## Product
A tracked, remote-controlled lawn mower with a cut 1,000 mm wide, for banks where nobody should walk behind a machine.

## Who needs it
Road authorities and contractors who keep embankments, dykes and solar parks. They run the machines daily and repair them in their own workshops, so worn parts must change with hand tools and stay easy to buy.

## What it must do
- Climb, descend and cross banks built at 1:1 (45 degrees).
- Travel at 3 km/h or more and turn on the spot.
- Set its cutting height from the transmitter, from 30 to 160 mm.
- Work three hours without returning to the van.
- Survive hidden stones and stumps.

## Limits
- At most 1,400 mm long and 1,550 mm wide, for our trailers.
- At most 800 mm high at every cutting height, for work under solar tables.
- At most 320 kg without fuel.
- On-board electrics at 24 V, to suit the workshop chargers.

## Safety
- Blade tips no faster than 96.5 m/s (ANSI B71.1).
- Blades at rest within 5 s of a stop.
- A stop control on the machine, within reach of a person beside it, halts travel and cutting. Loss of the radio signal halts travel.
- No fuel leak on any permitted slope.

## Conditions
Outdoor use all season: rain, wet clippings, dust and constant vibration.

## Business
- 500 machines a year.
- A middle-priced product. Cost matters, but not ahead of repairs and downtime.
- Processes and suppliers are open.

**Design reasoning**

## What a 45 degree bank asks

I set a dry-mass budget of 248 kg. My first sum of the pieces comes to about 281 kg, so I size for that plus 11 kg of petrol. The pull uphill is 292 × 9.81 × sin 45° = 2,025 N. The sprocket moves eleven links of 72 mm per turn, an effective radius of 126 mm, so each sprocket needs 2,025 / 2 × 0.126 = 128 N m before rolling losses.

Turning on the spot scrubs the tracks sideways. With a friction of 1 and 856 mm between idlers, the moment is 292 × 9.81 × 0.856 / 4 = 613 N m. Across a track spacing of 1.246 m that is 62 N m at each sprocket on the flat, or 44 N m on the bank. The worst track therefore needs 172 N m for a moment.

## Petrol for the blades, electricity for the tracks

Three hours at 8 kW is 24 kWh. At 0.15 kWh/kg a battery for that weighs 160 kg, half the permitted machine, so a petrol engine does the work. Hydrostatic track drives would suit the torque, but need pressure hoses or a shaft from the engine. I want the engine on the moving deck, and electric leads cross that gap more easily.

Each track gets a 1,200 W, 24 V brushless gearmotor at 2,950 rpm and 40:1. Its 3.9 N m × 40 × 0.92 gives 143 N m; I rate the drive at 140 N m, with a peak of 200 N m. Speed is 0.792 m × 73.75 rpm = 3.5 km/h. The engine gives 28 N m at 2,800 rpm, or 8.2 kW, and also turns a 28 V, 70 A alternator.

The trade-off is a long steep climb. The motors then take 2 × 128 × 7.72 / 0.92 = 2.1 kW, about 90 A before motor losses. The two 20 Ah batteries supply what the alternator cannot, and recover on easier ground.

## One metre of cut below the tip-speed limit

A single 1,000 mm rotor on the crankshaft would reach π × 1.0 × 2,800 / 60 = 147 m/s. Two rotors of 508 mm, belted at 152:125, turn at about 3,400 rpm and reach 91 m/s. Their spindles stand 492 mm apart across the machine, so the cuts overlap by 16 mm. Side by side they would clash unless timed by a toothed belt. Staggering them 162 mm lengthwise puts the spindles 518 mm apart and leaves about 10 mm between tips, with a plain V-belt.

Each rotor carries two knives that swing back from a stone. A knife pulls 0.20 kg × 0.19 m × (357 rad/s)² ≈ 5 kN. That goes through the pilot of a hardened bush into a 6 mm wear-steel carrier; the M10 screw only clamps. A step in the knife keeps screw and bush above the cut.

## The engine rides on the deck

An engine on the chassis would need a belt that follows 160 mm of lift. On the deck, every pulley keeps its height. The price is a heavier lift and a higher centre of mass at a tall cut.

Four bell cranks hang the deck as a parallelogram, and a tie bar on each side joins their upper arms. About 97 kg hangs on 200 mm arms. At the highest cut the 94 mm tie arms stand 17 degrees from upright, and the actuators slope 3 degrees the other way, so each pushes 97 × 9.81 × 200 / (94 × cos 20°) / 2 = 1,080 N on the level. Nose down on the bank with the deck low, it is about 1,200 N, against a rated 1,500 N. The self-locking screw holds the height. The cut runs from 20 to 180 mm.

## A frame between the tracks

The deck is 1,026 mm wide and has 7 mm each side between the 3 mm side plates. A box rail inside each plate carries the lift pivots, and two cross tubes join the sides. Outside, folded 4 mm beams with inner webs hold both ends of every wheel axle, braced by 6 mm gussets and ribs. These plates are S355, because a turn on the spot may stress a front rib to about 300 MPa.

Three batteries sit forward, two in the nose and the starter battery on the front of the deck, against tipping back. Idler axles slide in slots and are drawn out by screws, which gives slack for fitting an endless track and take-up as it stretches.

## Fuel that reaches the engine on a slope

The tank's inside, 73 × 213 × 964 mm, holds 15 litres. On a side bank a central outlet in a plain wide tank would run dry early. It stands in an open sump fed by two crossed tubes: the uphill one fills it and the downhill one cannot drain it. Across a 45 degree bank, below about half a tank, it keeps (150² − 98²) / 2 × 70 mm³, or 0.45 litres, above the outlet. That is some 7 minutes at full power, until a turn refills it. Cap and breather, at opposite ends, have roll-over valves. A pump low on the crankcase lifts the fuel when the carburettor lies above the tank.

## Making 500 a year

At this volume, press tools for sheet would be slow to pay back. Plates are laser cut and folded, with most bend radii near the sheet thickness; tubes are sawn; most weldments are powder coated. Idlers and road wheels, 2,000 of each a year, are sand cast in ductile iron with 3 degrees of draft, then turned at the bearing seats. The sprocket is cast steel. At 200 N m its key carries 16 kN on about 3 × 37 mm of hub, or 144 MPa.

Engine, gearmotors, actuators, tracks, clutch and alternator are bought.

## Leads, hose and the stop circuit

Three leads hang to the deck in loops on the left; the fuel hose has its own loop on the right. Either of two stop buttons cuts the contactor, lift, blade clutch and fuel valve, and earths the ignition. Track and rotor brakes close when current fails, so a broken engine lead also stops the blades. The receiver has a fail-safe.

## Assembly and repair

The chassis is welded and coated, then takes wheels, gearmotors and tracks. The deck is built up with its engine, brought in from below and pinned to the cranks. Tank, electrics and covers follow.

Wheels and spindles share one bearing, the 6204, twenty per machine. Knives change from below with one screw and nut each. Ten screws free the hood and six the rear cover, and rests and hooks hold them while the screws are out.

## Check against the brief

None of the changes called for below is in the model yet; track spikes, front ribs, rear idlers, fuel sump, engine oil supply, and lift actuators with their anchors hold up its release.

- **Cut width:** met, 1,000 mm. The tracks leave about 200 mm uncut beside each outer edge.
- **Cutting height:** met, 20 to 180 mm, set from the transmitter through two relays.
- **45 degree banks:** missed until the tracks have spikes and the rear idlers stand farther back; then to be tested. The climb takes 128 N m of the rated 140, which leaves 12 for rolling losses; grip, engine lubrication and fuel lift are also open. The engine's maker must clear its oil supply for 45 degrees every way, or we need another engine; the pump must be shown to lift petrol 0.56 m to the filter, the most it meets as the mower turns on the bank. The climb needs a friction above 1, the very figure I assume for turning, so the tracks need spikes, to be tested on wet turf. I estimate that it tips back at 49 degrees with the deck fully up, so steep climbs want a lower deck. Four degrees leave little for a bump: the rear idlers must move back, on longer tracks, how far to be worked out with the added turning torque. Tipping forward downhill and sideways across the bank must be worked out too. Spikes add to that torque too, where the drives' peak of 200 N m leaves 28 before rolling losses, and to the 300 MPa in the front ribs; both must be worked out anew.
- **Speed and turning:** 3.5 km/h, met by gearing; turning on turf to be tested. At 300 MPa every turn, the rib welds would soon crack in any steel: the front ribs must be made stronger, worked out for fatigue, then tested.
- **Three hours:** 15 litres at 0.35 kg/kWh and full power last 3.9 h. Missed below half a tank where one pass across a 45 degree bank takes over 7 minutes, as the engine then starves: the sump must be enlarged to suit the longest pass, then tested.
- **Size:** met, 1,401 mm wide and 1,256 mm long, or about 1,295 mm at the lowest cut, where the deck swings out ahead of the nose. The height is 717 mm to the top of the key in the fuel cap; the engine, fully raised, reaches 685 mm.
- **Mass:** met, at about 281 kg by estimate, but 13% over my own budget.
- **24 V:** met for drives and controls. Missed for the engine's starter and fuel valve, which have a 12 V battery and a charging coil of their own. Will the buyer accept this if a converter lets the workshop charger fill that battery too?
- **Tip speed:** met, 91 m/s against 96.5 at the governed engine speed. The limit is reached at about 2,960 rpm, so the governor's tolerance must be confirmed to stay below that.
- **Blade stop:** about 4 kJ against a 7 N m brake gives just under 4 s; to be tested.
- **Stop control and signal loss:** a button is within reach beside each track, about 0.3 m in from its outer edge; both functions to be tested.
- **Fuel leaks:** to be tested at every attitude.
- **Stones and stumps:** missed for the lift: a jolt of three times the deck's weight puts up to 3.6 kN on each actuator and its anchor on the 3 mm side plate. That is over twice the actuators' rating: they must be of a size that holds it, and the anchors worked out to match. Lift, blades and deck are then all to be tested.
- **Repair:** met for changing knives with hand tools, though the knives are made to our own drawing. A flat stock knife would put bush and screw below the cut, so we keep ours on sale as spares. Missed for bearings, which are a stock size but need a press; so we sell spare wheels and spindles with bearings fitted, ready to bolt in. Belts are stock sizes; changing them and the tracks is to be tested, and the longer, spiked tracks must be easy to buy too.
- **Weather and vibration:** to be tested.
- **Cost:** not costed; to be done before release.

design.py (build123d, millimetres) builds the pieces and their assembly, and ends with product, the parts list, where each made piece names the folder of its shop programs. Its other words: bodies: what moves as one, the first standing still; joins: how the copies of a body hold; joints: a tree, each at 0 in the pose drawn; loops: pins that close a linkage; couples: gears, screws, belts and cables; cables: drawn only; order: each copy with the way it comes from, and how far; show: about six seconds of the product at work; yearly: how many are made in a year; spec: the ratings, loads, sizes and flows of such a product; drives: what moves each axis. Part 1 of 5:

FILE: design.py
"""Tracked remote-control mower, 1000 mm cut. x points to the rear, the left side is -y, the crankshaft stands on the origin."""
from functools import cache
from math import acos, asin, atan2, cos, degrees, dist, radians, sin, sqrt, tan

from build123d import *


SIDES = (-1, 1)  # left, right
FOOT = (Align.CENTER, Align.CENTER, Align.MIN)
HANG = (Align.CENTER, Align.CENTER, Align.MAX)
CLEAR = {4: 4.5, 6: 6.6, 8: 9, 10: 11, 12: 13}  # clearance holes, ISO 273
WIDE_CLEAR, COVER_GAP = 7.5, 1  # an M6 hole across bends and welds; a cover's seam
PITCH = {3: 0.5, 4: 0.7, 6: 1, 8: 1.25, 10: 1.5, 12: 1.75}
PANEL_T, PLATE_T, LUG_T = 1.5, 4, 6  # covers, brackets, lugs

# Side plates
SIDE_Y, SIDE_T = 523, 3
INNER_Y = SIDE_Y - SIDE_T
NOSE_X, TAIL_X, TOP_Z, SILL_Z = -600, 650, 636, 140
TOP_FLANGE, RELIEF = 20, 3
SIDE_TAIL = [(532, TOP_Z + 1, 4), (TAIL_X, 527, 8), (TAIL_X, 350, 8), (615, 310, 8), (412, 310, 40), (412, SILL_Z, 6)]
SIDE_CHIN = [(-378, SILL_Z, 6), (-378, 272, 36), (-500, 287, 200), (NOSE_X - 2, 291, 22)]
FRONT_WINDOW = [(-232, 350, 8), (-232, 498, 8), (-300, 506, 36), (-319, 565, 6), (-440, 527, 500), (-559, 473, 14), (-559, 390, 10), (-528, 386, 18), (-517, 350, 8)]
EYE_FROM, EYE_TO, EYE_TOP, EYE_BOTTOM, EYE_BAR = -38, 324, 587, 535, 40
DRAIN_HOLE, DRAIN_D = (-518, 314), 16  # it opens into the front cross tube
FAN_AT, FAN_HOLES, FAN_SIZE, FAN_T, FAN_OPENING, GUARD_T = (550, 450), 96, 110, 25, 96, 4
VENT_SLOTS = 18
SOCKET_AT, SOCKET_D, SOCKET_HOLES, SOCKET_T = (523, 594), 24, 48, 3

# Frame tubes
FRAME_WALL, DECK_TUBE_WALL = 3, 2
CROSS_W, CROSS_H = 40, 25
CROSS_TUBES = [(DRAIN_HOLE[0], 312), (430, 397.5)]  # x, z: under the batteries in the nose, and under the tank
RAIL_W, RAIL_H, RAIL_FROM, RAIL_TO = 25, 50, DRAIN_HOLE[0] + CROSS_W / 2, 30
RAIL_Z = CROSS_TUBES[0][1] + (RAIL_H - CROSS_H) / 2  # flush underneath with the front cross tube, and welded to its whole height

# Hood
HOOD_R, CROWN_X, HOOD_REAR_X, HOOD_CHIN_Z, HOOD_LIP = 750, -150, -166, 297, 14
CROWN = (CROWN_X, TOP_Z - HOOD_R)
CHEEK_W, CHEEK_FOOT, CHEEK_HOOK, HOOD_SCREW_IN = 32, 30, 12, 16
REST_AT, REST_LEG, REST_W, REST_TENON, REST_PLAY = (-570, 346), 40, 20, (9, 33), 0.3  # an angle under each cheek, with two tenons in the side plate
HOOD_SCREW_ANGLES, HOOD_SCREW_Z = (4, 18, 32), (462, 365)
CENTRE_VENTS = [(169, 217, 112, 108), (285, 333, 100, 93), (402, 452, 86, 80)]  # from and to along the arc, half widths there
WING_VENTS = [[(210, 206), (156, 205), (28, 399), (118, 397)], [(324, 190), (267, 189), (197, 336), (258, 332)], [(452, 170), (389, 174), (335, 290), (381, 288)]]
MESH_T, MESH_HOLE, MESH_PITCH = 0.8, 4.5, 8
MESH_FROM, MESH_TO, MESH_HALF = 22, 464, 412  # along the arc and across
LAMP_Y, LAMP_Z, LAMP_D, LAMP_BODY_D, LAMP_DEPTH = 355, 390, 98, 76, 40
KNOCKOUT_Y, KNOCKOUT_W, KNOCKOUT_H, ETCH = 212, 98, 76, 0.3

# Rear box
BULKHEAD_X, FLOOR_UNDER_Z, ROOF_Z, ROOF_REAR_X, COVER_X = 450, 335, 632, 528, 620
FLOOR_Z = FLOOR_UNDER_Z + PANEL_T
ROOF_SLOPE, ROOF_LIP, TRAY_LIP, LEDGE_W, LEDGE_NOTCH = 45, 46, 34, 20, 20
COVER_SCREW_Y, COVER_SCREW_IN, COVER_LAP = (-440, 0, 440), 15, 26
SEAL_W, SEAL_T, SEAL_SQUEEZED, HOOK_Y, DRIP_HOLES = 18, 3, 2, 220, [(604, s * 490) for s in SIDES]
LIP_X = COVER_X - PANEL_T - SEAL_SQUEEZED
CONTROL_Z, KEY_Y, LIGHT_Y, METER_Y, BUTTON_D = 470, 200, 270, 350, 22
STOP_AT, AERIAL_AT = [(430, 106), (-400, 106)], (-110, 76)  # across, and down the slope; each stop button is struck from above or from beside the track on its side
LOUVRE_Y, LOUVRE_Z, LOUVRE, LOUVRE_PITCH, LOUVRE_ROWS, MAT_T = (-260, -130), 455, (100, 12, 5), 18, 7, 6

# Ways for leads and hose
GROMMET_HOLE, GLAND_D, LEAD_OFF, LOOP_R, STAY_L, STAY_FLANGE, EYE_FOOT_W = 22, 16, 18, 17, 118, 14, 20
LEAD_Y = INNER_Y - LEAD_OFF
BATTERY_HOLE_Z, POWER_HOLE_Z, SIGNAL_HOLE_Z, DECK_HOLES = 613, 553, 520, [(y, 360) for y in (-305, -340, -375)]  # through the bulkhead
LEAD_EYES, HOSE_EYE_Y, DECK_EYES = [(-220, 589), (143, 610)], (140, 320), [(x, 307) for x in (-190, 80)]  # on the side plates, under the tank, on the engine stand
NOSE_STAY_Y, HOSE_STAY_AT, LOOP_Z = 440, (140, 394), 265

# Tank, 15 litres
TANK_W, TANK_H, TANK_HALF, TANK_TOP_Z = 76, 216, 484, 626
TANK_X, TANK_BOTTOM_Z = BULKHEAD_X - TANK_W, TANK_TOP_Z - TANK_H
EAR_TO, EAR_H, EAR_Y, EAR_Z = INNER_Y + SIDE_T - TOP_FLANGE - 2, 26, 492, (440, 584)  # they pass between the top flanges
FILLER_Y, NECK_D, NECK_BORE, NECK_H, NECK_SPIGOT = -406, 60, 52, 28, 56
OUTLET_AT, OUTLET_D, OUTLET_SPIGOT, OUTLET_H, BREATHER_AT = (392, 0), 20, 16, 12, (400, 604)
SUMP_HALF, SUMP_H, SUMP_GAP, FEED_D, FEED_WALL, FEED_L, FEED_OUT, FEED_X, FEED_UP = 100, 150, 2, 16, 1, 190, 5, (412, 434), 11

# Running gear
TRACK_Y, TRACK_W, TRACK_LINKS, TRACK_T, TREAD_H, CORD_IN = 623, 150, 35, 15, 13, 9  # rubber track 150 x 72 x 35
GUIDE_H, GUIDE_GAP, GUIDE_W = 22, 40, 16
IDLER_D, ROAD_D, WHEEL_W, WHEEL_RIM, WHEEL_WEB, WHEEL_HUB_D, DRAFT = 160, 130, 36, 7, 6, 62, 3
IDLER_X, ROAD_X = (-421, 435), (-130, 135)
IDLER_Z, ROAD_Z = TRACK_T + TREAD_H + IDLER_D / 2, TRACK_T + TREAD_H + ROAD_D / 2
BEARING_BORE, BEARING_D, BEARING_W, BEARING_SHOULDER = 20, 47, 14, 42  # ball bearing 6204-2RS C3
BEARING_SEAT = BEARING_D - 0.02  # the middle of N7, as the outer ring turns under the load
SPACER_D, SPACER_L, SPACER_BORE = 26, 22, 20.5
WHEEL_HUB_L = SPACER_L + 2 * BEARING_W
STACK_L, STACK_PLAY = WHEEL_HUB_L + 2 * SPACER_L, 0.3  # a wheel slides into the beam with play, which its outer bolt then takes up
BEAM_GAP, WEB_Y = STACK_L + STACK_PLAY, TRACK_Y - STACK_L / 2
AXLE_D, AXLE_L, AXLE_THREAD, AXLE_CORE, AXLE_TAPPED, AXLE_DRILLED = BEARING_BORE - 0.02, STACK_L - 0.3, 12, 10.2, 28, 35  # short, so that the bolts clamp the inner rings
AXLE_FLATS, AXLE_FLATS_L = 22, 12  # for a spanner
BEAM_TOP_Z, BEAM_FOOT_Z, BEAM_FROM, BEAM_TO = 152, 66, -440, 450
BEAM_Y = WEB_Y + BEAM_GAP + PLATE_T
WHEEL_SLOT_L, WHEEL_SLOT_W, SLIDE_OUT, SLIDE_IN = 150, 48, 22, 66
GUSSET_X, RIB_X, GUSSET_TOP_Z, GUSSET_W, RIB_W = (-82, 160, 395), -348, 340, 73, 18
BRIDGE_X = (-240, 250)  # plates across the inside of a beam, between its wheels
EYE_T, DRAW_DROP, DRAW_D, DRAW_L, DRAW_FROM, DRAW_LUG_AT = 8, 14, 10, 150, 22, 115
SPROCKET_AT, SPROCKET_TEETH, SPROCKET_ROOT_R, SPROCKET_TIP_R, SPROCKET_RIM_R, SPROCKET_W = (310, 352), 11, 117, 128, 98, 16
SPOKES, SPOKE_W, SPOKE_T, SPROCKET_DISC_R, SPROCKET_HUB_D, SPROCKET_HUB_L = 4, 24, 12, 48, 56, 50
DRIVE_SHAFT_D, DRIVE_KEY_W, DRIVE_KEY_H, DRIVE_KEY_L, DRIVE_KEY_SEAT, DRIVE_KEYWAY = 25, 8, 7, 45, 4, 3.3  # key DIN 6885

# Gearmotors
MOTOR_AT, MOTOR_R, GEARBOX_R, GEARBOX_T, MOTOR_L, BRAKE_L, SNOUT_D, SNOUT_L = (175, 510), 78, 60, 85, 130, 35, 60, 62
MOTOR_OFFSET = dist(MOTOR_AT, SPROCKET_AT)
MOTOR_ANGLE = degrees(atan2(MOTOR_AT[1] - SPROCKET_AT[1], MOTOR_AT[0] - SPROCKET_AT[0]))
GEARBOX_Y = INNER_Y - PLATE_T
TANK_TUBE_CORNER = (CROSS_TUBES[1][0] - CROSS_W / 2, CROSS_TUBES[1][1] - CROSS_H / 2)
MOTOR_PLATE = [(230, 290, 20), (BULKHEAD_X - 2, 290, 8), (BULKHEAD_X - 2, TANK_TUBE_CORNER[1]), TANK_TUBE_CORNER, (TANK_TUBE_CORNER[0], 440, 20), (300, 500, 20), (170, 500, 20), (170, 400, 20)]
GEARBOX_BOLTS = [(u, s * v) for u, v in ((-33, 33), (70, 45)) for s in SIDES]  # toward the motor and across

# Lift: four bell cranks, two tie bars, two actuators
CRANK_X, CRANK_Z, CRANK_Y, CRANK_T = (-463, -13), 328, 479, 8
DECK_ARM, DECK_ARM_DROOP, TIE_ARM, TORQUE_TUBE_AT = 200, 15, 94, 48
ARM_X, ARM_Z = DECK_ARM * cos(radians(DECK_ARM_DROOP)), -DECK_ARM * sin(radians(DECK_ARM_DROOP))
TORQUE_TUBE_D, TORQUE_TUBE_WALL = 28, 2.5
PIVOT_D, PIVOT_HEAD_D, PIVOT_HEAD_H, CRANK_HUB_D, CRANK_HUB_L = 16, 30, 4, 30, 34
PIN_D, PIN_HEAD_D, PIN_HEAD_H = 12, 20, 3
BUSH_WALL, BUSHES = 1, {PIVOT_D: (24, 16), PIN_D: (20, CRANK_T)}  # flanged wrapped bushes ISO 3547: flange, length under it
PIN_PLAY, END_PLAY, PIVOT_END_PLAY, TANG_PLAY = 0.08, 0.5, 1, 0.5  # the pivots' end play takes up the welding
CLIPS = {PIVOT_D: (12, 23, 1.3), PIN_D: (9, 18.5, 1.1)}  # DIN 6799: groove, outside, thickness
CRANK_HUB_Y = INNER_Y - RAIL_W - PIVOT_END_PLAY - BUSH_WALL - CRANK_HUB_L
PIVOT_GRIP, PIN_GRIP = SIDE_Y - CRANK_HUB_Y + BUSH_WALL + PIVOT_END_PLAY, LUG_T + CRANK_T + BUSH_WALL + 2 * END_PLAY
LINK_OFF = CRANK_T / 2 + BUSH_WALL + END_PLAY + LUG_T / 2
TIE_W, TIE_Z = 36, CRANK_Z + TIE_ARM
POST_AT, ANCHOR_AT = (-345, 505), (-16, 482)
ACTUATOR_L = dist(POST_AT, ANCHOR_AT)
ACTUATOR_ANGLE = degrees(atan2(POST_AT[1] - ANCHOR_AT[1], POST_AT[0] - ANCHOR_AT[0]))
ANCHOR_Y = CRANK_Y - CRANK_T / 2 - TANG_PLAY
SLEEVE_D, SLEEVE_JOURNAL_D, SLEEVE_BORE, SLEEVE_JOURNAL_L, SLEEVE_L = 24, 16, 10.5, CRANK_T + 2 * TANG_PLAY, INNER_Y - ANCHOR_Y
CUT_NOW, CUT_LOW, CUT_HIGH = 120, 20, 180

# Deck
CUT_W, DECK_HALF, DECK_T, DECK_Z, DECK_FOOT_Z = 1000, 513, 2.5, 222, 110
RIM_R, RIM_CENTRE, RIM_T, RIM_H, RIM_ANGLE = 765, 200, 3, 42, 41.4
CORNER_FROM, CORNER_TO, CORNER_TOP_Z, WALL_LAP = 36.5, 41.6, 212, 8  # behind the skirt's ends the rim comes down to the deck's foot and meets the side wall
SKIRT_T, SKIRT_TOP_Z, SKIRT_ANGLE, SKIRT_FLAPS, SKIRT_SLIT, STRIP_H, SKIRT_SCREWS = 4, 218, 40.5, 6, 1.5, 30, 18
SKIRT_SCREW_Z = SKIRT_TOP_Z - STRIP_H / 2
SKIRT_SCREW_ANGLES = [SKIRT_ANGLE * ((2 * k + 1) / SKIRT_SCREWS - 1) for k in range(SKIRT_SCREWS)]
DECK_PIN_X, DECK_PIN_Z = [x + ARM_X for x in CRANK_X], CRANK_Z + ARM_Z
DECK_TUBE_HALF = CRANK_Y - LINK_OFF - LUG_T / 2
CRUSH_D, CRUSH_WALL = 14, 2.5

# Engine stand, alternator and clutch
STAND_FROM, STAND_TO, STAND_HALF, STAND_FOOT, STAND_FOOT_L, STAND_T, STAND_BOLT_Y, ENGINE_Z = -300, 345, 115, 36, 60, 3, 134, 330
RIB_T, BRACKET_FROM, BRACKET_H, BRACKET_HOLE_X, BRACKET_HOLE_UP, CLUTCH_LEAD_AT = 2, 150, 46, (325, 215, 172), 26, (130, -82)
ENGINE_BOLT_CIRCLE, ENGINE_PILOT_D, PTO_D, PTO_L, PTO_KEY, PTO_THREAD = 254, 90, 25.4, 80, 6.35, 11.11  # SAE J609 shaft 1 x 3-5/32 in, 7/16-20 UNF
PTO_SHOULDER_Z, PTO_END_Z, PTO_KEY_L, PTO_TAPPED = ENGINE_Z - 6, ENGINE_Z - PTO_L, 63.5, 38
PTO_KEY_Z = (PTO_SHOULDER_Z + PTO_END_Z) / 2
ALTERNATOR_X, ALTERNATOR_EARS, ALTERNATOR_FOOT_R, BELT_SLIDE, JACK_X, JACK_UP, JACK_L = 270, 78, 52, 12, 190, 9, 50
PULLEY_L, ENGINE_PULLEY_D, ALTERNATOR_PULLEY_D, BELT_W, BELT_H, BELT_ANGLE, PULLEY_LIP = 24, 140, 70, 13, 9, 38, 3  # 13 mm section
BELT_Z, CLUTCH_TOP_Z, CLUTCH_FOOT_Z, CLUTCH_D, CLUTCH_STOP_AT = PTO_SHOULDER_Z - PULLEY_L / 2, PTO_SHOULDER_Z - PULLEY_L, PTO_END_Z - 3, 152, (20, 292)

# Two staggered rotors, belted from the clutch: 3430 rpm and 91 m/s at the tips, under the 96.5 m/s of ANSI B71.1
ROTOR_D, SPINDLE_X, SPINDLE_PULLEY_D, BLADE_BELT_Z = 508, (11, -151), 125, 254
SPINDLES = [(x, s * (CUT_W - ROTOR_D) / 2) for x, s in zip(SPINDLE_X, SIDES)]
JOCKEYS, JOCKEY_D, JOCKEY_L, JOCKEY_SLIDE, POST_D = [(-16, -132), (-66, 132)], 76, 24, 10, 40  # on the belt's back; they slide to tension it
POST_L = BLADE_BELT_Z - JOCKEY_L / 2 - DECK_Z
DOUBLER_T, DOUBLER_R, DOUBLER_W = 3, 80, 140
BELT_GUARD_X, BELT_GUARD_W, BELT_GUARD_L, BELT_GUARD_H, BELT_GUARD_T, BELT_GUARD_FOOT = (-12, -117), 220, 204, 62, 1, 20
KNIFE_AT, KNIFE_W, KNIFE_T, KNIFE_STEP, KNIFE_STEP_FROM, KNIFE_STEP_ANGLE, KNIFE_BEND_R = 136, 50, 4, 14, 28, 25, 12  # the step keeps bush and screw above the cut; a knife pulls 5 kN
KNIFE_L = round(sqrt((ROTOR_D / 2) ** 2 - (KNIFE_W / 2) ** 2) - KNIFE_AT)
BEVEL_FROM, BEVEL_ANGLE, EDGE_LAND, KNIFE_PLAY = 64, 25, 0.3, 0.5
KNIFE_BUSH_D, KNIFE_BUSH_FLANGE_D, KNIFE_BUSH_FLANGE_T, KNIFE_BUSH_BORE, KNIFE_PILOT_D, KNIFE_PILOT_L, SINK_D = 22, 36, 5, 10.5, 16, 5.5, 22.4  # countersunk for ISO 10642 M10
CARRIER_T, CARRIER_END_R, CARRIER_MIDDLE_R, CARRIER_Z = 6, 22, 34, CUT_NOW + KNIFE_STEP + KNIFE_T + KNIFE_PLAY
HUB_Z, HUB_COLLAR_D, HUB_COLLAR_T, HUB_SEAT, HUB_SPIGOT_D, HUB_SPIGOT_L, HUB_FLATS = CARRIER_Z + CARRIER_T, 40, 15, 18, 28, 5.5, 22
HUB_HOLES = {12: (10.2, 25, 31), 8: (6.8, 22, 27)}  # thread: core, tapped, drilled
SPINDLE_SPACER_L, HOUSING_D, HOUSING_FLANGE_D, HOUSING_FLANGE_T, HOUSING_BOLT_CIRCLE = 44, 62, 102, 12, 84
HOUSING_Z, HOUSING_L = HUB_Z + HUB_SEAT, SPINDLE_SPACER_L + 2 * BEARING_W
HOUSING_SEAT = DECK_Z - DECK_T - DOUBLER_T - HOUSING_Z
SPINDLE_TOP_Z = BLADE_BELT_Z + BELT_W / 2 + PULLEY_LIP
HUB_L, HUB_KEY, HUB_KEY_L, HUB_KEY_SEAT, HUB_KEYWAY = SPINDLE_TOP_Z - HUB_Z - 1, 6, 22, 3.5, 2.8  # key DIN 6885
HUB_KEY_AT = (HUB_SEAT + HOUSING_L + HUB_L) / 2

# Engine's fittings and fuel filter
DIPSTICK_AT, SOLENOID_AT, FILTER_AT, SHELF_Z, FILTER_EARS = (114, -209, 245), (-10, -180, 198), (-80, 446), 532, 54
CYLINDER_Z, CARBURETTOR_AT, REGULATOR_AT, KILL_AT = 90, (-92, 142, 110), (32, 115, 100), (28, -115, 135)
PUMP_AT, PUMP_D, PUMP_H, PUMP_SCREWS, PUMP_SPIGOT_OFF = (24, 115, 50), 44, 24, 56, 14

# Tail pipe, from the silencer's side to the deck's front left corner
PIPE_D, PIPE_WALL, PIPE_BEND_R, PIPE_SCREW_OFF, PIPE_STAY_X, PIPE_STAY_FOOT = 28, 1.5, 56, 25, -396, 32
PIPE_PATH = [(-292, -213, ENGINE_Z + 85), (-292, -284, ENGINE_Z + 85), (-315, -420, 284), (-430, -420, 284), (-474, -420, 240)]

# Electrics
BATTERY, TERMINAL_AT = (77, 181, 167), (29, 78, 163)  # the terminals lie sunk in two corners of the lid
BATTERY_X, BATTERY_Y = -536, [s * BATTERY[1] / 2 for s in SIDES]  # in the nose, where they keep the mower from tipping back on 45 degrees
TRAY_T, TRAY_H, TRAY_FROM, TRAY_TO = 2, 20, -296, 218
TRAY_Z = CROSS_TUBES[0][1] + CROSS_H / 2 + TRAY_T
START_BATTERY_AT = (-372, 255)
STRAP_T, STRAP_W, STRAP_FOOT, STRAP_BOLT_OUT = 2, 30, 30, 18
STOP_L, STOP_H, STOP_PLAY = 160, 18, 0.5
PAD_T, PAD_SQUEEZED, SIDE_PAD_L, LID_PAD_L = 5, 3.5, 120, 175
STRAP_H = BATTERY[2] + PAD_SQUEEZED
STRAPS = [(BATTERY_X, 0, TRAY_Z, BATTERY[1] + PAD_SQUEEZED), (*START_BATTERY_AT, DECK_Z, BATTERY[1] / 2 + PAD_SQUEEZED)]  # x, y, z, half width
BOARD_AT, BOARD_SIZE, BOARD_T, BOARD_HOLES, STANDOFF_L = (535, 0), (140, 110), 1.6, (130, 100), 20
BOARD_PEGS = [(-45, -52.2), (-45, -39.8), (30, -49), (46, -49)]  # of the two Mega-Fit headers
FLOOR_UNITS = {"Motor driver": ([(575, -165), (575, 165)], (0, 86)), "Contactor": ([(575, -320)], (0, 34)), "Breaker": ([(575, -420)], (0, 36)), "Alternator fuse": ([(497, -440)], (0, 30)),
               "Fuse block": ([(497, -210)], (30, 0)), "Earth bar": ([(497, 250)], (0, 56)), "Receiver": ([(497, 110)], (30, 0)),
               "Starter fuse": ([(-380, 60)], (30, 0)), "Main fuse": ([(-552, -256)], (0, 30))}  # places, screws from the middle
UNIT_FLOORS = {name: FLOOR_Z for name in FLOOR_UNITS} | {"Starter fuse": DECK_Z, "Main fuse": TRAY_Z}
UNIT_FOOT_T = 3


# ---------------------------------------------------------------- sketch helpers
def polar(radius, angle, about=(0, 0)):
    return about[0] + radius * cos(radians(angle)), about[1] + radius * sin(radians(angle))


def turned(point, angle, about=(0, 0)):
    return polar(point[1], angle + 90, polar(point[0], angle, about))


def outline(corners):
    """A face through corners (x, y) or (x, y, radius)."""
    with BuildSketch() as face:
        Polygon(*[c[:2] for c in corners], align=None)
        for x, y, *radius in corners:
            if radius:
                fillet(face.vertices().sort_by_distance((x, y, 0))[0], radius[0])
    return face.sketch


def folded(skin, t, r=None):
    """The section of a bent sheet. The metal lies left of the line skin; r is the inside radius, one for all bends or one each."""
    ways = [(Vector(b) - Vector(a)).normalized() for a, b in zip(skin, skin[1:])]
    lefts = [Vector(-w.Y, w.X) for w in ways]
    radii = r if isinstance(r, list) else [r or t] * (len(skin) - 2)
    near, far = [skin[0]], [tuple(Vector(skin[0]) + lefts[0] * t)[:2]]
    for point, a, b, inside in zip(skin[1:], lefts, lefts[1:], radii):
        outer = a.cross(b).Z > 0
        near.append((*point, inside + t * outer))
        far.append((*tuple(Vector(point) + (a + b) * (t / (1 + a.dot(b))))[:2], inside + t * (not outer)))
    return outline(near + [skin[-1], tuple(Vector(skin[-1]) + lefts[-1] * t)[:2]] + far[::-1])


def wrap(wheels):
    """The way round circles (x, y, r) listed anticlockwise: for each, the angles at which a band meets and leaves it. A circle with a negative r lies outside the band."""
    leaves = [degrees(atan2(b[1] - a[1], b[0] - a[0]) - acos((a[2] - b[2]) / dist(a[:2], b[:2]))) for a, b in zip(wheels, wheels[1:] + wheels[:1])]
    return [(meets, meets + (leave - meets) % (360 if r > 0 else -360)) for meets, leave, (_, _, r) in zip(leaves[-1:] + leaves, leaves, wheels)]


def hull(wheels):
    """The face inside a band drawn round circles (x, y, r)."""
    angles = wrap(wheels)
    with BuildSketch() as face:
        with BuildLine():
            for (x, y, r), (meets, leaves), after in zip(wheels, angles, wheels[1:] + wheels[:1]):
                ThreePointArc(*[polar(r, a, (x, y)) for a in (meets, (meets + leaves) / 2, leaves)])
                Line(polar(r, leaves, (x, y)), polar(after[2], leaves, after[:2]))
        make_face()
    return face.sketch


def discs(d, places):
    with BuildSketch() as face:
        with Locations(*places):
            Circle(d / 2)
    return face.sketch


def flatted(d, flats):
    with BuildSketch() as face:
        Circle(d / 2)
        Rectangle(d, flats, mode=Mode.INTERSECT)
    return face.sketch


def spun(profile):
    """A body of revolution about z from corners (radius, z)."""
    with BuildPart() as body:
        with BuildSketch(Plane.XZ):
            add(outline(profile))
        revolve(axis=Axis.Z)
    return body.part


def ring(bore, outside, length, edge=0.0):
    with BuildPart() as body:
        Cylinder(outside / 2, length, align=FOOT)
        Cylinder(bore / 2, length, align=FOOT, mode=Mode.SUBTRACT)
        if edge:
            chamfer(body.edges().filter_by(GeomType.CIRCLE), edge)
    return body.part


def blind_thread(d, core, tapped, drilled):
    """The room of a tapped hole that goes down from z = 0."""
    return spun([(0, 0), (d / 2, 0), (d / 2, -tapped), (core / 2, -tapped), (core / 2, -drilled), (0, -drilled - core / 2 * tan(radians(20)))])


def box_tube(w, h, wall, start, end):
    """Box tube along x, w wide and h high."""
    with BuildPart() as tube:
        with BuildSketch(Plane.YZ.offset(start)):
            RectangleRounded(w, h, 2 * wall)
            RectangleRounded(w - 2 * wall, h - 2 * wall, wall, mode=Mode.SUBTRACT)
        extrude(amount=end - start)
    return tube.part


def square_of(size, about=(0, 0)):
    w, h = size if isinstance(size, tuple) else (size, size)
    return [(about[0] + a * w / 2, about[1] + b * h / 2) for a in SIDES for b in SIDES]


# ---------------------------------------------------------------- chassis
HOOD_SCREWS = [polar(HOOD_R - HOOD_SCREW_IN, 90 + a, CROWN) for a in HOOD_SCREW_ANGLES] + [(NOSE_X + HOOD_SCREW_IN, z) for z in HOOD_SCREW_Z]
MOTOR_BOLTS = [turned(p, MOTOR_ANGLE, SPROCKET_AT) for p in GEARBOX_BOLTS]
SOCKET_SCREWS = [(SOCKET_AT[0] + s * SOCKET_HOLES / 2, SOCKET_AT[1]) for s in SIDES]
AXLES = [(x, IDLER_Z) for x in IDLER_X] + [(x, ROAD_Z) for x in ROAD_X]


def on_hood(x, radius=HOOD_R):
    return x, CROWN[1] + sqrt(radius ** 2 - (x - CROWN_X) ** 2)


def rest_tenons(play=0.0):
    middle, length = sum(REST_TENON) / 2, REST_TENON[1] - REST_TENON[0]
    with BuildSketch() as tenons:
        with Locations((middle, SIDE_T / 2), Pos(SIDE_T / 2, middle) * Rot(0, 0, 90)):
            Rectangle(length + play, SIDE_T + play)
    return tenons.sketch


@cache
def side_plate():
    """What both side plates share, standing on the left."""
    flange_from, bend_z, eye_x = HOOD_REAR_X + 2, TOP_Z - 2 * SIDE_T, (EYE_FROM + EYE_TO) / 2
    with BuildPart() as plate:
        with BuildSketch(Plane.XZ.offset(INNER_Y)):
            add(outline([(CROWN_X, TOP_Z + 1), *SIDE_TAIL, *SIDE_CHIN, (NOSE_X - 2, TOP_Z + 1)]))
            with BuildLine():  # the hood's curve
                brow = [on_hood(x, HOOD_R + 1) for x in (NOSE_X - 2, -400, CROWN_X)]
                ThreePointArc(*brow)
                Polyline(brow[2], (CROWN_X, TOP_Z + 9), (NOSE_X - 2, TOP_Z + 9), brow[0])
            make_face(mode=Mode.SUBTRACT)
            with Locations((flange_from, bend_z)):
                Rectangle(BULKHEAD_X - flange_from, TOP_FLANGE, align=Align.MIN, mode=Mode.SUBTRACT)
            with Locations((flange_from - RELIEF / 2, TOP_Z), (BULKHEAD_X + RELIEF / 2, TOP_Z)):
                SlotOverall(7 * RELIEF, RELIEF, rotation=90, mode=Mode.SUBTRACT)
            add(outline(FRONT_WINDOW), mode=Mode.SUBTRACT)
            add(discs(CLEAR[6], HOOD_SCREWS), mode=Mode.SUBTRACT)
            add(discs(CLEAR[10], MOTOR_BOLTS + [ANCHOR_AT]), mode=Mode.SUBTRACT)
            add(discs(CLEAR[4], square_of(FAN_HOLES, FAN_AT)), mode=Mode.SUBTRACT)
            add(discs(PIVOT_D + 1, [(x, CRANK_Z) for x in CRANK_X]), mode=Mode.SUBTRACT)
            add(discs(SNOUT_D + 1, [SPROCKET_AT]), mode=Mode.SUBTRACT)
            add(discs(DRAIN_D, [DRAIN_HOLE]), mode=Mode.SUBTRACT)
            with Locations(Pos(REST_AT) * Rot(0, 0, -90)):
                add(rest_tenons(REST_PLAY), mode=Mode.SUBTRACT)
        extrude(amount=SIDE_T)
        with BuildSketch(Plane.XZ.offset(INNER_Y)) as eyes:
            with BuildLine():
                ThreePointArc((EYE_FROM, EYE_TOP), (eye_x, EYE_BOTTOM), (EYE_TO, EYE_TOP))
                Line((EYE_TO, EYE_TOP), (EYE_FROM, EYE_TOP))
            make_face()
            with Locations((eye_x, EYE_TOP)):
                Rectangle(EYE_BAR, 200, mode=Mode.SUBTRACT)
            fillet(eyes.vertices(), 2)
        extrude(amount=SIDE_T, mode=Mode.SUBTRACT)
        with BuildSketch(Plane.YZ.offset(flange_from)):
            add(folded([(TOP_FLANGE - SIDE_Y, TOP_Z), (-SIDE_Y, TOP_Z), (-SIDE_Y, bend_z - 1)], SIDE_T))
        extrude(amount=BULKHEAD_X - flange_from)
    return plate.part


def make_left_side_plate():
    with BuildPart() as plate:
        add(side_plate())
        with BuildSketch(Plane.XZ.offset(INNER_Y)):
            add(discs(FAN_OPENING, [FAN_AT]))
            add(discs(SOCKET_D + 0.5, [SOCKET_AT]))
            add(discs(CLEAR[4], SOCKET_SCREWS))
        extrude(amount=SIDE_T, mode=Mode.SUBTRACT)
    return plate.part


def make_right_side_plate():
    with BuildPart() as plate:
        add(side_plate())
        with BuildSketch(Plane.XZ.offset(INNER_Y)):
            with Locations(FAN_AT), PolarLocations(0, VENT_SLOTS):
                add(hull([(21, 0, 1.75), (FAN_OPENING / 2, 0, 4.5)]))
        extrude(amount=SIDE_T, mode=Mode.SUBTRACT)
        mirror(about=Plane.XZ, mode=Mode.REPLACE)
    return plate.part


def make_side_rail():
    with BuildPart() as rail:
        add(box_tube(RAIL_W, RAIL_H, FRAME_WALL, RAIL_FROM, RAIL_TO))
        with BuildSketch(Plane.XZ):
            add(discs(PIVOT_D, [(x, CRANK_Z - RAIL_Z) for x in CRANK_X]))
        extrude(amount=RAIL_W, both=True, mode=Mode.SUBTRACT)
    return rail.part


def make_cross_tube():
    with BuildPart() as tube:
        add(box_tube(CROSS_W, CROSS_H, FRAME_WALL, -INNER_Y, INNER_Y))
        with Locations((0, 0, -CROSS_H / 2)):
            Cylinder(2.5, 2 * FRAME_WALL + 1, mode=Mode.SUBTRACT)  # vent for welding
    return tube.part


def make_motor_plate():
    """It doubles the side plate under the gearbox, and leads the track's pull into the cross tube."""
    with BuildPart() as plate:
        with BuildSketch():
            add(outline(MOTOR_PLATE))
            add(discs(SNOUT_D + 0.3, [SPROCKET_AT]), mode=Mode.SUBTRACT)
            add(discs(CLEAR[10], MOTOR_BOLTS), mode=Mode.SUBTRACT)
        extrude(amount=PLATE_T / 2, both=True)
    return plate.part


def make_anchor_bracket():
    """The second cheek of an actuator's rear pivot; z points to the side plate."""
    with BuildPart() as bracket:
        with BuildSketch(Plane.XZ):
            add(folded([(-16, -PLATE_T), (40, -PLATE_T), (40, SLEEVE_L)], PLATE_T))
        extrude(amount=22, both=True)
        chamfer(bracket.edges().filter_by(Axis.Z).group_by(Axis.X)[0], 10)
        Cylinder(CLEAR[10] / 2, PLATE_T, align=HANG, mode=Mode.SUBTRACT)
    return bracket.part


def make_filter_shelf():
    reach = INNER_Y - FILTER_AT[1]
    with BuildPart() as shelf:
        with BuildSketch():
            add(outline([(-68, reach), (-68, -30, 16), (68, -30, 16), (68, reach)]))
            add(discs(6, [(s * FILTER_EARS, 0) for s in SIDES]), mode=Mode.SUBTRACT)
        extrude(amount=-LUG_T)
    return shelf.part


def make_hood_rest():
    """Its tenons stand in the side plate, from z = 0."""
    with BuildPart() as rest:
        with BuildSketch():
            add(folded([(0, REST_LEG), (0, 0), (REST_LEG, 0)], SIDE_T))
        extrude(amount=-REST_W)
        extrude(rest_tenons(), amount=SIDE_T)
    return rest.part


def lead_eye(start, reach):
    """A tab from x = start that holds a grommet on x = reach."""
    with BuildPart() as eye:
        with BuildSketch():
            with Locations((start, 0)):
                Rectangle(reach - start, 2 * LOOP_R, align=(Align.MIN, Align.CENTER))
            add(discs(2 * LOOP_R, [(reach, 0)]))
            add(discs(GROMMET_HOLE, [(reach, 0)]), mode=Mode.SUBTRACT)
            with Locations((start, 0)):
                Rectangle(LOOP_R, 2 * LOOP_R, align=(Align.MAX, Align.CENTER), mode=Mode.SUBTRACT)
        extrude(amount=PANEL_T)
    return eye.part


def make_lead_eye():
    """It is welded on by its foot, on x = 0."""
    start = 2 * PANEL_T + 1
    with BuildPart() as eye:
        add(lead_eye(start, LEAD_OFF))
        with BuildSketch(Plane.XZ):
            add(folded([(0, STAY_FLANGE), (0, 0), (start, 0)], PANEL_T))
        extrude(amount=EYE_FOOT_W / 2, both=True)
    return eye.part


def make_lead_stay():
    edge = LOOP_R + 2 * PANEL_T
    with BuildPart() as stay:
        add(lead_eye(0, STAY_L))
        with BuildSketch(Plane.YZ):
            add(folded([(LOOP_R - 1, 0), (edge, 0), (edge, STAY_FLANGE)], PANEL_T))
        extrude(amount=STAY_L - LOOP_R)
    return stay.part


def make_battery_tray():
    half = BATTERY[0] / 2 + 2 * TRAY_T
    with BuildPart() as tray:
        with BuildSketch(Plane.XZ.offset(-TRAY_FROM)):
            add(folded([(BATTERY_X - half, TRAY_H), (BATTERY_X - half, -TRAY_T), (BATTERY_X + half, -TRAY_T), (BATTERY_X + half, TRAY_H)], TRAY_T))
        extrude(amount=TRAY_FROM - TRAY_TO)
        with BuildSketch():
            add(discs(6, STRAP_BOLTS))
            add(discs(CLEAR[4], foot_screws("Main fuse")))
        extrude(amount=-TRAY_T, mode=Mode.SUBTRACT)
    return tray.part


def beam_face():
    """The upright face of a track beam with its axle holes and slots, in x and z."""
    high = BEAM_TOP_Z - 2 * PLATE_T - BEAM_FOOT_Z
    with BuildSketch() as face:
        with Locations(((BEAM_FROM + BEAM_TO) / 2, BEAM_FOOT_Z + high / 2)):
            SlotCenterToCenter(BEAM_TO - BEAM_FROM, high)
        add(discs(CLEAR[AXLE_THREAD], [(x, ROAD_Z) for x in ROAD_X]), mode=Mode.SUBTRACT)
        with Locations(*[(x + end * (SLIDE_OUT - SLIDE_IN) / 2, IDLER_Z) for x, end in zip(IDLER_X, SIDES)]):
            SlotCenterToCenter(SLIDE_OUT + SLIDE_IN, CLEAR[AXLE_THREAD], mode=Mode.SUBTRACT)
    return face.sketch


@cache
def make_left_beam():
    with BuildPart() as beam:
        with BuildSketch(Plane.YZ.offset(BEAM_FROM)):
            add(folded([(-SIDE_Y, BEAM_TOP_Z), (-BEAM_Y, BEAM_TOP_Z), (-BEAM_Y, BEAM_TOP_Z - 3 * PLATE_T)], PLATE_T))
        extrude(amount=BEAM_TO - BEAM_FROM)
        with BuildSketch(Plane.XZ.offset(BEAM_Y - PLATE_T)):
            add(beam_face())
        extrude(amount=PLATE_T)
        with BuildSketch(Plane.XY.offset(BEAM_TOP_Z)):  # the wheels stand up through the top
            with Locations(*[(x, -TRACK_Y) for x in ROAD_X]):
                SlotOverall(WHEEL_SLOT_L, WHEEL_SLOT_W)
            with Locations(*[(x, -TRACK_Y) for x in IDLER_X]):
                SlotOverall(2 * WHEEL_SLOT_L, WHEEL_SLOT_W)
        extrude(amount=-PLATE_T, mode=Mode.SUBTRACT)
    return beam.part


def make_right_beam():
    with BuildPart() as beam:
        add(make_left_beam())
        mirror(about=Plane.XZ, mode=Mode.REPLACE)
    return beam.part


def make_beam_web():
    with BuildPart() as web:
        with BuildSketch():
            add(beam_face())
            with Locations((BEAM_FROM, BEAM_TOP_Z - PLATE_T)):
                Rectangle(BEAM_TO - BEAM_FROM, 2 * PLATE_T, align=(Align.MIN, Align.MAX))
        extrude(amount=PLATE_T / 2, both=True)
    return web.part


def make_beam_bridge():
    """It hangs from y = 0; its corners clear the beam's bend and the web's weld."""
    half, high = BEAM_GAP / 2, BEAM_TOP_Z - PLATE_T - BEAM_FOOT_Z - 10
    with BuildPart() as bridge:
        with BuildSketch():
            add(outline([(-half, -high), (half, -high), (half, -8), (half - 8, 0), (8 - half, 0), (-half, -8)]))
        extrude(amount=PLATE_T / 2, both=True)
    return bridge.part


def make_gusset():
    high = GUSSET_TOP_Z - BEAM_TOP_Z
    with BuildPart() as gusset:
        with BuildSketch():
            add(outline([(0, 0), (GUSSET_W, 0), (GUSSET_W, 8), (RIB_W, high / 2, 80), (RIB_W, high, 12), (0, high)]))
        extrude(amount=LUG_T / 2, both=True)
    return gusset.part


def make_front_rib():
    high = GUSSET_TOP_Z - BEAM_TOP_Z
    with BuildPart() as rib:
        with BuildSketch():
            add(outline([(0, 0), (RIB_W, 0), (RIB_W, high, 12), (0, high)]))
        extrude(amount=LUG_T / 2, both=True)
    return rib.part


def make_tension_lug():
    """x stands off the beam, y is up; the draw screw passes on y = 0."""
    off = EYE_T + DRAW_D / 2
    with BuildPart() as lug:
        with BuildSketch():
            add(outline([(0, -16), (2 * off, -16, 8), (2 * off, 12, 8), (6, 42), (0, 42)]))
            add(discs(CLEAR[DRAW_D], [(off, 0)]), mode=Mode.SUBTRACT)
        extrude(amount=LUG_T / 2, both=True)
    return lug.part


def make_tension_eye():
    with BuildPart() as eye:
        with BuildSketch():
            add(hull([(0, 0, 17), (48, -DRAW_DROP, 9)]))
            Circle(CLEAR[AXLE_THREAD] / 2, mode=Mode.SUBTRACT)
        extrude(amount=EYE_T / 2, both=True)
    return eye.part


# ---------------------------------------------------------------- hood
def hood_plane(along):
    """The plane that touches the hood so far down its arc; x runs down the arc, y to the left."""
    a = along / HOOD_R
    return Plane((CROWN_X - HOOD_R * sin(a), 0, CROWN[1] + HOOD_R * cos(a)), x_dir=(-cos(a), 0, -sin(a)), z_dir=(-sin(a), 0, cos(a)))


def hood_skin():
    """The hood's section as straight lines; the second corner is rolled to the hood's radius."""
    start, end = radians(1.6), radians(36.3)  # where the rolled part begins and ends, from the crown
    rear, front = (polar(HOOD_R, 90 + degrees(a), CROWN) for a in (start, end))
    rear_z, brow_z = rear[1] + (HOOD_REAR_X - rear[0]) * tan(start), front[1] - (front[0] - NOSE_X) * tan(end)
    corner = polar(HOOD_R / cos((end - start) / 2), 90 + degrees(start + end) / 2, CROWN)
    return [(HOOD_REAR_X, TOP_Z - HOOD_LIP), (HOOD_REAR_X, rear_z), corner, (NOSE_X, brow_z), (NOSE_X, HOOD_CHIN_Z)]


VENTS = [[(a, w, 8), (b, v, 8), (b, -v, 8), (a, -w, 8)] for a, b, w, v in CENTRE_VENTS] + [[(a, s * y, 3) for a, y in vent] for vent in WING_VENTS for s in SIDES]


def make_hood():
    with BuildPart() as hood:
        with BuildSketch(Plane.XZ):
            add(folded(hood_skin(), PANEL_T, [PANEL_T, HOOD_R - PANEL_T, PANEL_T]))
        extrude(amount=INNER_Y - COVER_GAP, both=True)
        for vent in VENTS:
            middle = sum(c[0] for c in vent) / len(vent)
            with BuildSketch(hood_plane(middle)):
                add(outline([(a - middle, y, r) for a, y, r in vent]))
            extrude(amount=10, both=True, mode=Mode.SUBTRACT)
        with BuildSketch(Plane.YZ.offset(NOSE_X)):
            add(discs(LAMP_BODY_D + 0.5, [(s * LAMP_Y, LAMP_Z) for s in SIDES]))
        extrude(amount=PANEL_T, mode=Mode.SUBTRACT)
        with BuildSketch(Plane.YZ.offset(NOSE_X)):  # outlines of the knock-outs for a second pair of lamps
            with Locations(*[(s * KNOCKOUT_Y, LAMP_Z) for s in SIDES]):
                SlotOverall(KNOCKOUT_W + ETCH, KNOCKOUT_H + ETCH)
                SlotOverall(KNOCKOUT_W - ETCH, KNOCKOUT_H - ETCH, mode=Mode.SUBTRACT)
        extrude(amount=ETCH, mode=Mode.SUBTRACT)
    return hood.part


def make_hood_cheek():
    """With its screws out the hood stays in place: each cheek stands on a hood rest, and its notch on a lead eye."""
    (rest_x, rest_z), (eye_x, eye_z), front = REST_AT, LEAD_EYES[0], NOSE_X + PANEL_T
    sole, heel = rest_z + REST_PLAY, rest_x - REST_PLAY
    with BuildPart() as cheek:
        with BuildSketch():
            with Locations(CROWN):
                Circle(HOOD_R - PANEL_T)
            with Locations((front, sole)):
                Rectangle(HOOD_REAR_X - NOSE_X - 16, HOOD_R, align=Align.MIN, mode=Mode.INTERSECT)
            with BuildSketch(mode=Mode.SUBTRACT):
                with Locations(CROWN):
                    Circle(HOOD_R - CHEEK_W)
                with Locations((NOSE_X + CHEEK_W, sole)):
                    Rectangle(HOOD_R, HOOD_R, align=Align.MIN, mode=Mode.INTERSECT)
            add(outline([(front, sole - CHEEK_HOOK), (heel, sole - CHEEK_HOOK, 6), (heel, sole), (heel + CHEEK_FOOT, sole), (heel + CHEEK_FOOT, sole + CHEEK_HOOK, 6), (front, sole + CHEEK_HOOK)]))
            with Locations((eye_x + PANEL_T / 2, eye_z + LOOP_R + REST_PLAY)):
                Rectangle(2 * PANEL_T, CHEEK_W, align=(Align.CENTER, Align.MAX), mode=Mode.SUBTRACT)
            add(discs(6, HOOD_SCREWS), mode=Mode.SUBTRACT)
        extrude(amount=LUG_T / 2, both=True)
        chamfer(cheek.edges().filter_by(Axis.Z).sort_by_distance((*on_hood(NOSE_X), 0))[0], 6)
    return cheek.part


def lies_in(point, corners):
    """Whether a point lies in a convex outline."""
    turns = [(b[0] - a[0]) * (point[1] - a[1]) - (b[1] - a[1]) * (point[0] - a[0]) for a, b in zip(corners, corners[1:] + corners[:1])]
    return min(turns) > 0 or max(turns) < 0


def make_vent_mesh():
    """One sheet under all nine vents, perforated where they lie."""
    radius, columns = HOOD_R - PANEL_T, MESH_HALF // MESH_PITCH
    grid = [(along, k * MESH_PITCH) for along in range(MESH_FROM + MESH_PITCH, MESH_TO, MESH_PITCH) for k in range(-columns, columns + 1)]
    with BuildPart() as mesh:
        with BuildSketch(Plane.XZ):
            with Locations(CROWN):
                Circle(radius)
                Circle(radius - MESH_T, mode=Mode.SUBTRACT)
            add(outline([CROWN, *[polar(2 * radius, 90 + degrees(a / HOOD_R), CROWN) for a in (MESH_FROM, MESH_TO)]]), mode=Mode.INTERSECT)
        extrude(amount=MESH_HALF, both=True)
        with Locations(*[hood_plane(along).location * Pos(0, y, 0) for along, y in grid if any(lies_in((along, y), vent) for vent in VENTS)]):
            Box(MESH_HOLE, MESH_HOLE, 4, align=HANG, mode=Mode.SUBTRACT)
    return mesh.part


# ---------------------------------------------------------------- rear box
def on_slope(down, out=0.0):
    """A point so far down the sloping part of the rear box, and so far out from the roof's lip."""
    return turned((down, out), -ROOF_SLOPE, (ROOF_REAR_X, ROOF_Z))


def foot_screws(*names):
    return [(x + s * dx, y + s * dy) for places, (dx, dy) in (FLOOR_UNITS[name] for name in names) for x, y in places for s in SIDES]


SLOPE_OUT = (sin(radians(ROOF_SLOPE)), 0, cos(radians(ROOF_SLOPE)))
LIP_TOP_Z, COVER_OUT = FLOOR_UNDER_Z + TRAY_LIP, SEAL_SQUEEZED + PANEL_T
LIP_SCREW_Z, ROOF_SCREW_DOWN = LIP_TOP_Z - COVER_SCREW_IN, ROOF_LIP - COVER_SCREW_IN
CLINCH_HOLE, STANDOFF_HOLE, DRIP_D = 8.7, 4.2, 5
BOX_UNITS = [name for name, floor in UNIT_FLOORS.items() if floor == FLOOR_Z]
UNIT_SCREWS = foot_screws(*BOX_UNITS)
STRAP_BOLTS, DECK_STRAP_BOLTS = ([(x, y + s * (half + STRAP_BOLT_OUT)) for s in SIDES] for x, y, _, half in STRAPS)
TANK_SCREWS = [(s * EAR_Y, z) for s in SIDES for z in EAR_Z]
LOUVRES = [(y, LOUVRE_Z + LOUVRE_PITCH * (k - (LOUVRE_ROWS - 1) / 2)) for y in LOUVRE_Y for k in range(LOUVRE_ROWS)]
ROCKER_CUT, METER_CUT = (19.2, 13), (45.4, 26.4)


def slope_plane(out, down=ROOF_SCREW_DOWN):
    x, z = on_slope(down, out)
    return Plane((x, 0, z), x_dir=(0, 1, 0), z_dir=SLOPE_OUT)


def back_section(foot, down, out, t, r):
    """A sheet that runs up the back of the box from z = foot and on to a place on the slope; its outer face stands so far out from the lips."""
    x, top = LIP_X + out, on_slope(down, out)
    return folded([(x, foot), (x, top[1] - (x - top[0]) * tan(radians(ROOF_SLOPE))), top], t, r)


def make_rear_tray():
    with BuildPart() as tray:
        with BuildSketch(Plane.XZ):
            add(folded([(BULKHEAD_X, ROOF_Z - PANEL_T), (BULKHEAD_X, FLOOR_UNDER_Z), (LIP_X, FLOOR_UNDER_Z), (LIP_X, LIP_TOP_Z)], PANEL_T))
        extrude(amount=INNER_Y, both=True)
        with BuildSketch(Plane.YZ.offset(BULKHEAD_X)):
            add(discs(GROMMET_HOLE, [(s * LEAD_Y, z) for s in SIDES for z in (BATTERY_HOLE_Z, POWER_HOLE_Z, SIGNAL_HOLE_Z)]))
            add(discs(GLAND_D + 0.3, DECK_HOLES))
            add(discs(CLINCH_HOLE, TANK_SCREWS))
        extrude(amount=PANEL_T, mode=Mode.SUBTRACT)
        with BuildSketch(Plane.XY.offset(FLOOR_UNDER_Z)):
            add(discs(CLEAR[4], UNIT_SCREWS))
            add(discs(DRIP_D, DRIP_HOLES))
            add(discs(STANDOFF_HOLE, square_of(BOARD_HOLES, BOARD_AT)))
        extrude(amount=PANEL_T, mode=Mode.SUBTRACT)
        with BuildSketch(Plane.YZ.offset(LIP_X)):
            add(discs(CLINCH_HOLE, [(y, LIP_SCREW_Z) for y in COVER_SCREW_Y]))
            with Locations(*[(s * INNER_Y, LIP_TOP_Z) for s in SIDES]):  # the ledges stand in these notches
                Rectangle(2 * LEDGE_W, 2 * LEDGE_NOTCH)
        extrude(amount=-PANEL_T, mode=Mode.SUBTRACT)
    return tray.part

def make_rear_roof():
    with BuildPart() as roof:
        with BuildSketch(Plane.XZ):
            add(folded([on_slope(ROOF_LIP), on_slope(0), (BULKHEAD_X, ROOF_Z)], PANEL_T))
        extrude(amount=INNER_Y, both=True)
        with BuildSketch(slope_plane(0)):
            add(discs(CLINCH_HOLE, [(y, 0) for y in COVER_SCREW_Y]))
        extrude(amount=-PANEL_T, mode=Mode.SUBTRACT)
    return roof.part


def make_cover_ledge():
    """With the lips of roof and tray, two of them make the frame that the cover's seal lies on."""
    with BuildPart() as ledge:
        with BuildSketch(Plane.XZ):
            add(back_section(LIP_TOP_Z - LEDGE_NOTCH, ROOF_LIP, 0, PANEL_T, PANEL_T))
        extrude(amount=LEDGE_W / 2, both=True)
    return ledge.part


def make_cover_hook():
    """Welded under the tray; the cover's foot stands in it, on y = 0 and ahead of x = 0."""
    with BuildPart() as hook:
        with BuildSketch():
            add(outline([(-34, 0), (-34, -4), (-4, -12, 6), (8, -12, 6), (8, 9, 2), (2.5, 9), (0.5, 4), (0.5, 0)]))
        extrude(amount=SIDE_T / 2, both=True)
    return hook.part


def plain_cover():
    """The rear cover before its louvres are pressed."""
    with BuildPart() as cover:
        with BuildSketch(Plane.XZ):
            add(back_section(FLOOR_UNDER_Z + REST_PLAY, ROOF_LIP - COVER_LAP, COVER_OUT, PANEL_T, 2 * PANEL_T + SEAL_SQUEEZED))
        extrude(amount=INNER_Y - COVER_GAP, both=True)
        with BuildSketch(slope_plane(COVER_OUT, 0)):
            add(discs(WIDE_CLEAR, [(y, -ROOF_SCREW_DOWN) for y in COVER_SCREW_Y]))
            add(discs(BUTTON_D + 0.3, [(y, -down) for y, down in (*STOP_AT, AERIAL_AT)]))  # IEC 60947-5-1 panel holes
        extrude(amount=-PANEL_T, mode=Mode.SUBTRACT)
        with BuildSketch(Plane.YZ.offset(COVER_X)):
            add(discs(WIDE_CLEAR, [(y, LIP_SCREW_Z) for y in COVER_SCREW_Y]))
            add(discs(BUTTON_D + 0.3, [(KEY_Y, CONTROL_Z)]))
            for y, cut in ((LIGHT_Y, ROCKER_CUT), (METER_Y, METER_CUT)):
                with Locations((y, CONTROL_Z)):
                    Rectangle(*cut)
        extrude(amount=-PANEL_T, mode=Mode.SUBTRACT)
    return cover.part


def make_rear_cover():
    """Its louvres are hooded, and open downward."""
    length, w, h = LOUVRE
    with BuildPart() as hood:
        with BuildSketch(Plane.YZ):
            add(outline([(-w / 2, 0), (w / 2, 0), (-w / 2, h)]))
        extrude(amount=length / 2, both=True)
        with BuildSketch(Plane.XZ):
            add(outline([(-length / 2, 0), (length / 2, 0), (length / 2 - h, h), (h - length / 2, h)]))
        extrude(amount=w, both=True, mode=Mode.INTERSECT)
    with BuildPart() as cover:
        add(plain_cover())
        for x, mode in ((COVER_X, Mode.ADD), (COVER_X - PANEL_T, Mode.SUBTRACT)):
            with Locations(Plane.YZ.offset(x)), Locations(*LOUVRES):
                add(hood.part, mode=mode)
    return cover.part


def make_deck_stop():
    with BuildPart() as stop:
        with BuildSketch():
            add(outline([(-STOP_L / 2, 0), (STOP_L / 2, 0), (STOP_L / 2, STOP_H, 5), (-STOP_L / 2, STOP_H, 5)]))
        extrude(amount=SIDE_T)
    return stop.part


def battery_strap(half):
    high = STRAP_H
    with BuildPart() as strap:
        with BuildSketch(Plane.YZ):
            add(folded([(-half - STRAP_FOOT, 0), (-half, 0), (-half, high), (half, high), (half, 0), (half + STRAP_FOOT, 0)], STRAP_T))
        extrude(amount=STRAP_W / 2, both=True)
        with BuildSketch():
            add(discs(CLEAR[6], [(0, s * (half + STRAP_BOLT_OUT)) for s in SIDES]))
        extrude(amount=STRAP_T, mode=Mode.SUBTRACT)
    return strap.part


def make_battery_strap():
    return battery_strap(STRAPS[0][3])


def make_deck_strap():
    return battery_strap(STRAPS[1][3])


def make_relay_board():
    with BuildPart() as board:
        with BuildSketch():
            Rectangle(*BOARD_SIZE)
            add(discs(3.2, square_of(BOARD_HOLES)), mode=Mode.SUBTRACT)
            add(discs(3, BOARD_PEGS), mode=Mode.SUBTRACT)
        extrude(amount=BOARD_T)
    return board.part


# ---------------------------------------------------------------- tank
FILLER_X = TANK_X + TANK_W / 2


def make_tank_front():
    """Front wall and top."""
    with BuildPart() as shell:
        with BuildSketch(Plane.XZ):
            add(folded([(BULKHEAD_X - PANEL_T, TANK_TOP_Z), (TANK_X, TANK_TOP_Z), (TANK_X, TANK_BOTTOM_Z + PANEL_T)], PANEL_T))
        extrude(amount=TANK_HALF, both=True)
        with Locations((FILLER_X, FILLER_Y, TANK_TOP_Z)):
            Cylinder(NECK_SPIGOT / 2 + 0.15, PANEL_T, align=HANG, mode=Mode.SUBTRACT)
    return shell.part


def make_tank_back():
    """Bottom and rear wall, with the four ears that hold the tank."""
    with BuildPart() as shell:
        with BuildSketch(Plane.XZ):
            add(folded([(TANK_X, TANK_BOTTOM_Z), (BULKHEAD_X, TANK_BOTTOM_Z), (BULKHEAD_X, TANK_TOP_Z)], PANEL_T))
        extrude(amount=TANK_HALF, both=True)
        with BuildSketch(Plane.YZ.offset(BULKHEAD_X)):
            with Locations(*[(0, z) for z in EAR_Z]):
                SlotOverall(2 * EAR_TO, EAR_H)
            add(discs(WIDE_CLEAR, TANK_SCREWS), mode=Mode.SUBTRACT)
        extrude(amount=-PANEL_T)
        with Locations((*OUTLET_AT, TANK_BOTTOM_Z)):
            Cylinder(OUTLET_SPIGOT / 2 + 0.15, PANEL_T, align=FOOT, mode=Mode.SUBTRACT)
    return shell.part


def tank_end():
    w, h = TANK_W / 2 - PANEL_T, TANK_H / 2 - PANEL_T
    with BuildPart() as end:
        with BuildSketch():
            add(outline([(-w, -h), (w, -h, PANEL_T), (w, h), (-w, h, PANEL_T)]))
        extrude(amount=PANEL_T / 2, both=True)
    return end.part


def make_tank_end():
    return tank_end()


def make_breather_end():
    """The right end; its valve vents the tank while the filler is downhill."""
    with BuildPart() as end:
        add(tank_end())
        with Locations((BREATHER_AT[0] - FILLER_X, BREATHER_AT[1] - TANK_TOP_Z + TANK_H / 2)):
            Cylinder(OUTLET_SPIGOT / 2 + 0.15, PANEL_T, mode=Mode.SUBTRACT)
    return end.part


def make_sump():
    """An open pot round the outlet, standing on z = 0. Each feed tube enters by one wall and ends at the other: on a bank the uphill one fills the sump, and the downhill one cannot drain it."""
    front, back = TANK_X + PANEL_T + SUMP_GAP, BULKHEAD_X - PANEL_T
    with BuildPart() as sump:
        with BuildSketch():
            add(folded([(back, SUMP_HALF), (front, SUMP_HALF), (front, -SUMP_HALF), (back, -SUMP_HALF)], PANEL_T))
        extrude(amount=SUMP_H)
        fillet(sump.edges().filter_by(Axis.Y).group_by(Axis.X)[-1].group_by(Axis.Z)[0], PANEL_T)
        for x, s in zip(FEED_X, SIDES):
            with BuildSketch(Plane.XZ.offset(-s * SUMP_HALF)):
                add(discs(FEED_D + 0.3, [(x, FEED_UP)]))
            extrude(amount=s * PANEL_T, mode=Mode.SUBTRACT)
    return sump.part


def make_feed_tube():
    return ring(FEED_D - 2 * FEED_WALL, FEED_D, FEED_L)


NECK_THREAD_L, NECK_PITCH, OUTLET_THREAD, OUTLET_PITCH = 14, 2, 10, 1.25
NECK_PROFILE = [(NECK_BORE / 2, -3), (NECK_SPIGOT / 2, -3), (NECK_SPIGOT / 2, 0), (NECK_D / 2, 0), (NECK_D / 2, NECK_H - NECK_THREAD_L - 5), (NECK_D / 2 - 1.5, NECK_H - NECK_THREAD_L - 5),
                (NECK_D / 2 - 1.5, NECK_H - NECK_THREAD_L), (NECK_D / 2, NECK_H - NECK_THREAD_L), (NECK_D / 2, NECK_H - 1.5), (NECK_D / 2 - 1.5, NECK_H), (NECK_BORE / 2, NECK_H)]


def make_filler_neck():
    """Threaded M60 x 2 for the cap."""
    with BuildPart() as neck:
        with BuildSketch(Plane.XZ):
            add(outline(NECK_PROFILE))
        revolve(axis=Axis.Z)
    return neck.part


def make_outlet_boss():
    """Tapped M10 x 1.25 for the fuel tap or the breather valve."""
    with BuildPart() as boss:
        Cylinder(OUTLET_D / 2, OUTLET_H, align=HANG)
        Cylinder(OUTLET_SPIGOT / 2, PANEL_T, align=FOOT)
        Cylinder(OUTLET_THREAD / 2, 3 * OUTLET_H, mode=Mode.SUBTRACT)
    return boss.part


# ---------------------------------------------------------------- wheels and sprockets
def wheel_half(d, stock=0.0):
    """One half of a wheel's section from the hub's face outward, as (radius, z); stock is what the casting has to be turned away."""
    hub, rim, lean = WHEEL_HUB_D / 2, d / 2 - WHEEL_RIM, tan(radians(DRAFT))
    hub_z, rim_z, web_z = WHEEL_HUB_L / 2 + stock, WHEEL_W / 2 + stock, WHEEL_WEB / 2
    return [(hub - stock * lean, hub_z), (hub + (WHEEL_HUB_L / 2 - web_z) * lean, web_z, 4), (rim - (WHEEL_W / 2 - web_z) * lean, web_z, 4), (rim + stock * lean, rim_z)]


WHEEL_EDGE, LEAD_IN = 1, 0.5


def wheel(d):
    seat, face = BEARING_SEAT / 2, WHEEL_HUB_L / 2
    half = [(BEARING_SHOULDER / 2, SPACER_L / 2), (seat, SPACER_L / 2), (seat, face - LEAD_IN), (seat + LEAD_IN, face), *wheel_half(d), (d / 2 - WHEEL_EDGE, WHEEL_W / 2), (d / 2, WHEEL_W / 2 - WHEEL_EDGE)]
    with BuildPart() as body:
        with BuildSketch(Plane.XZ):
            add(outline(half + [(r, -z, *more) for r, z, *more in half[::-1]]))
        revolve(axis=Axis.Z)
    return body.part


def make_idler():
    return wheel(IDLER_D)


def make_road_wheel():
    return wheel(ROAD_D)
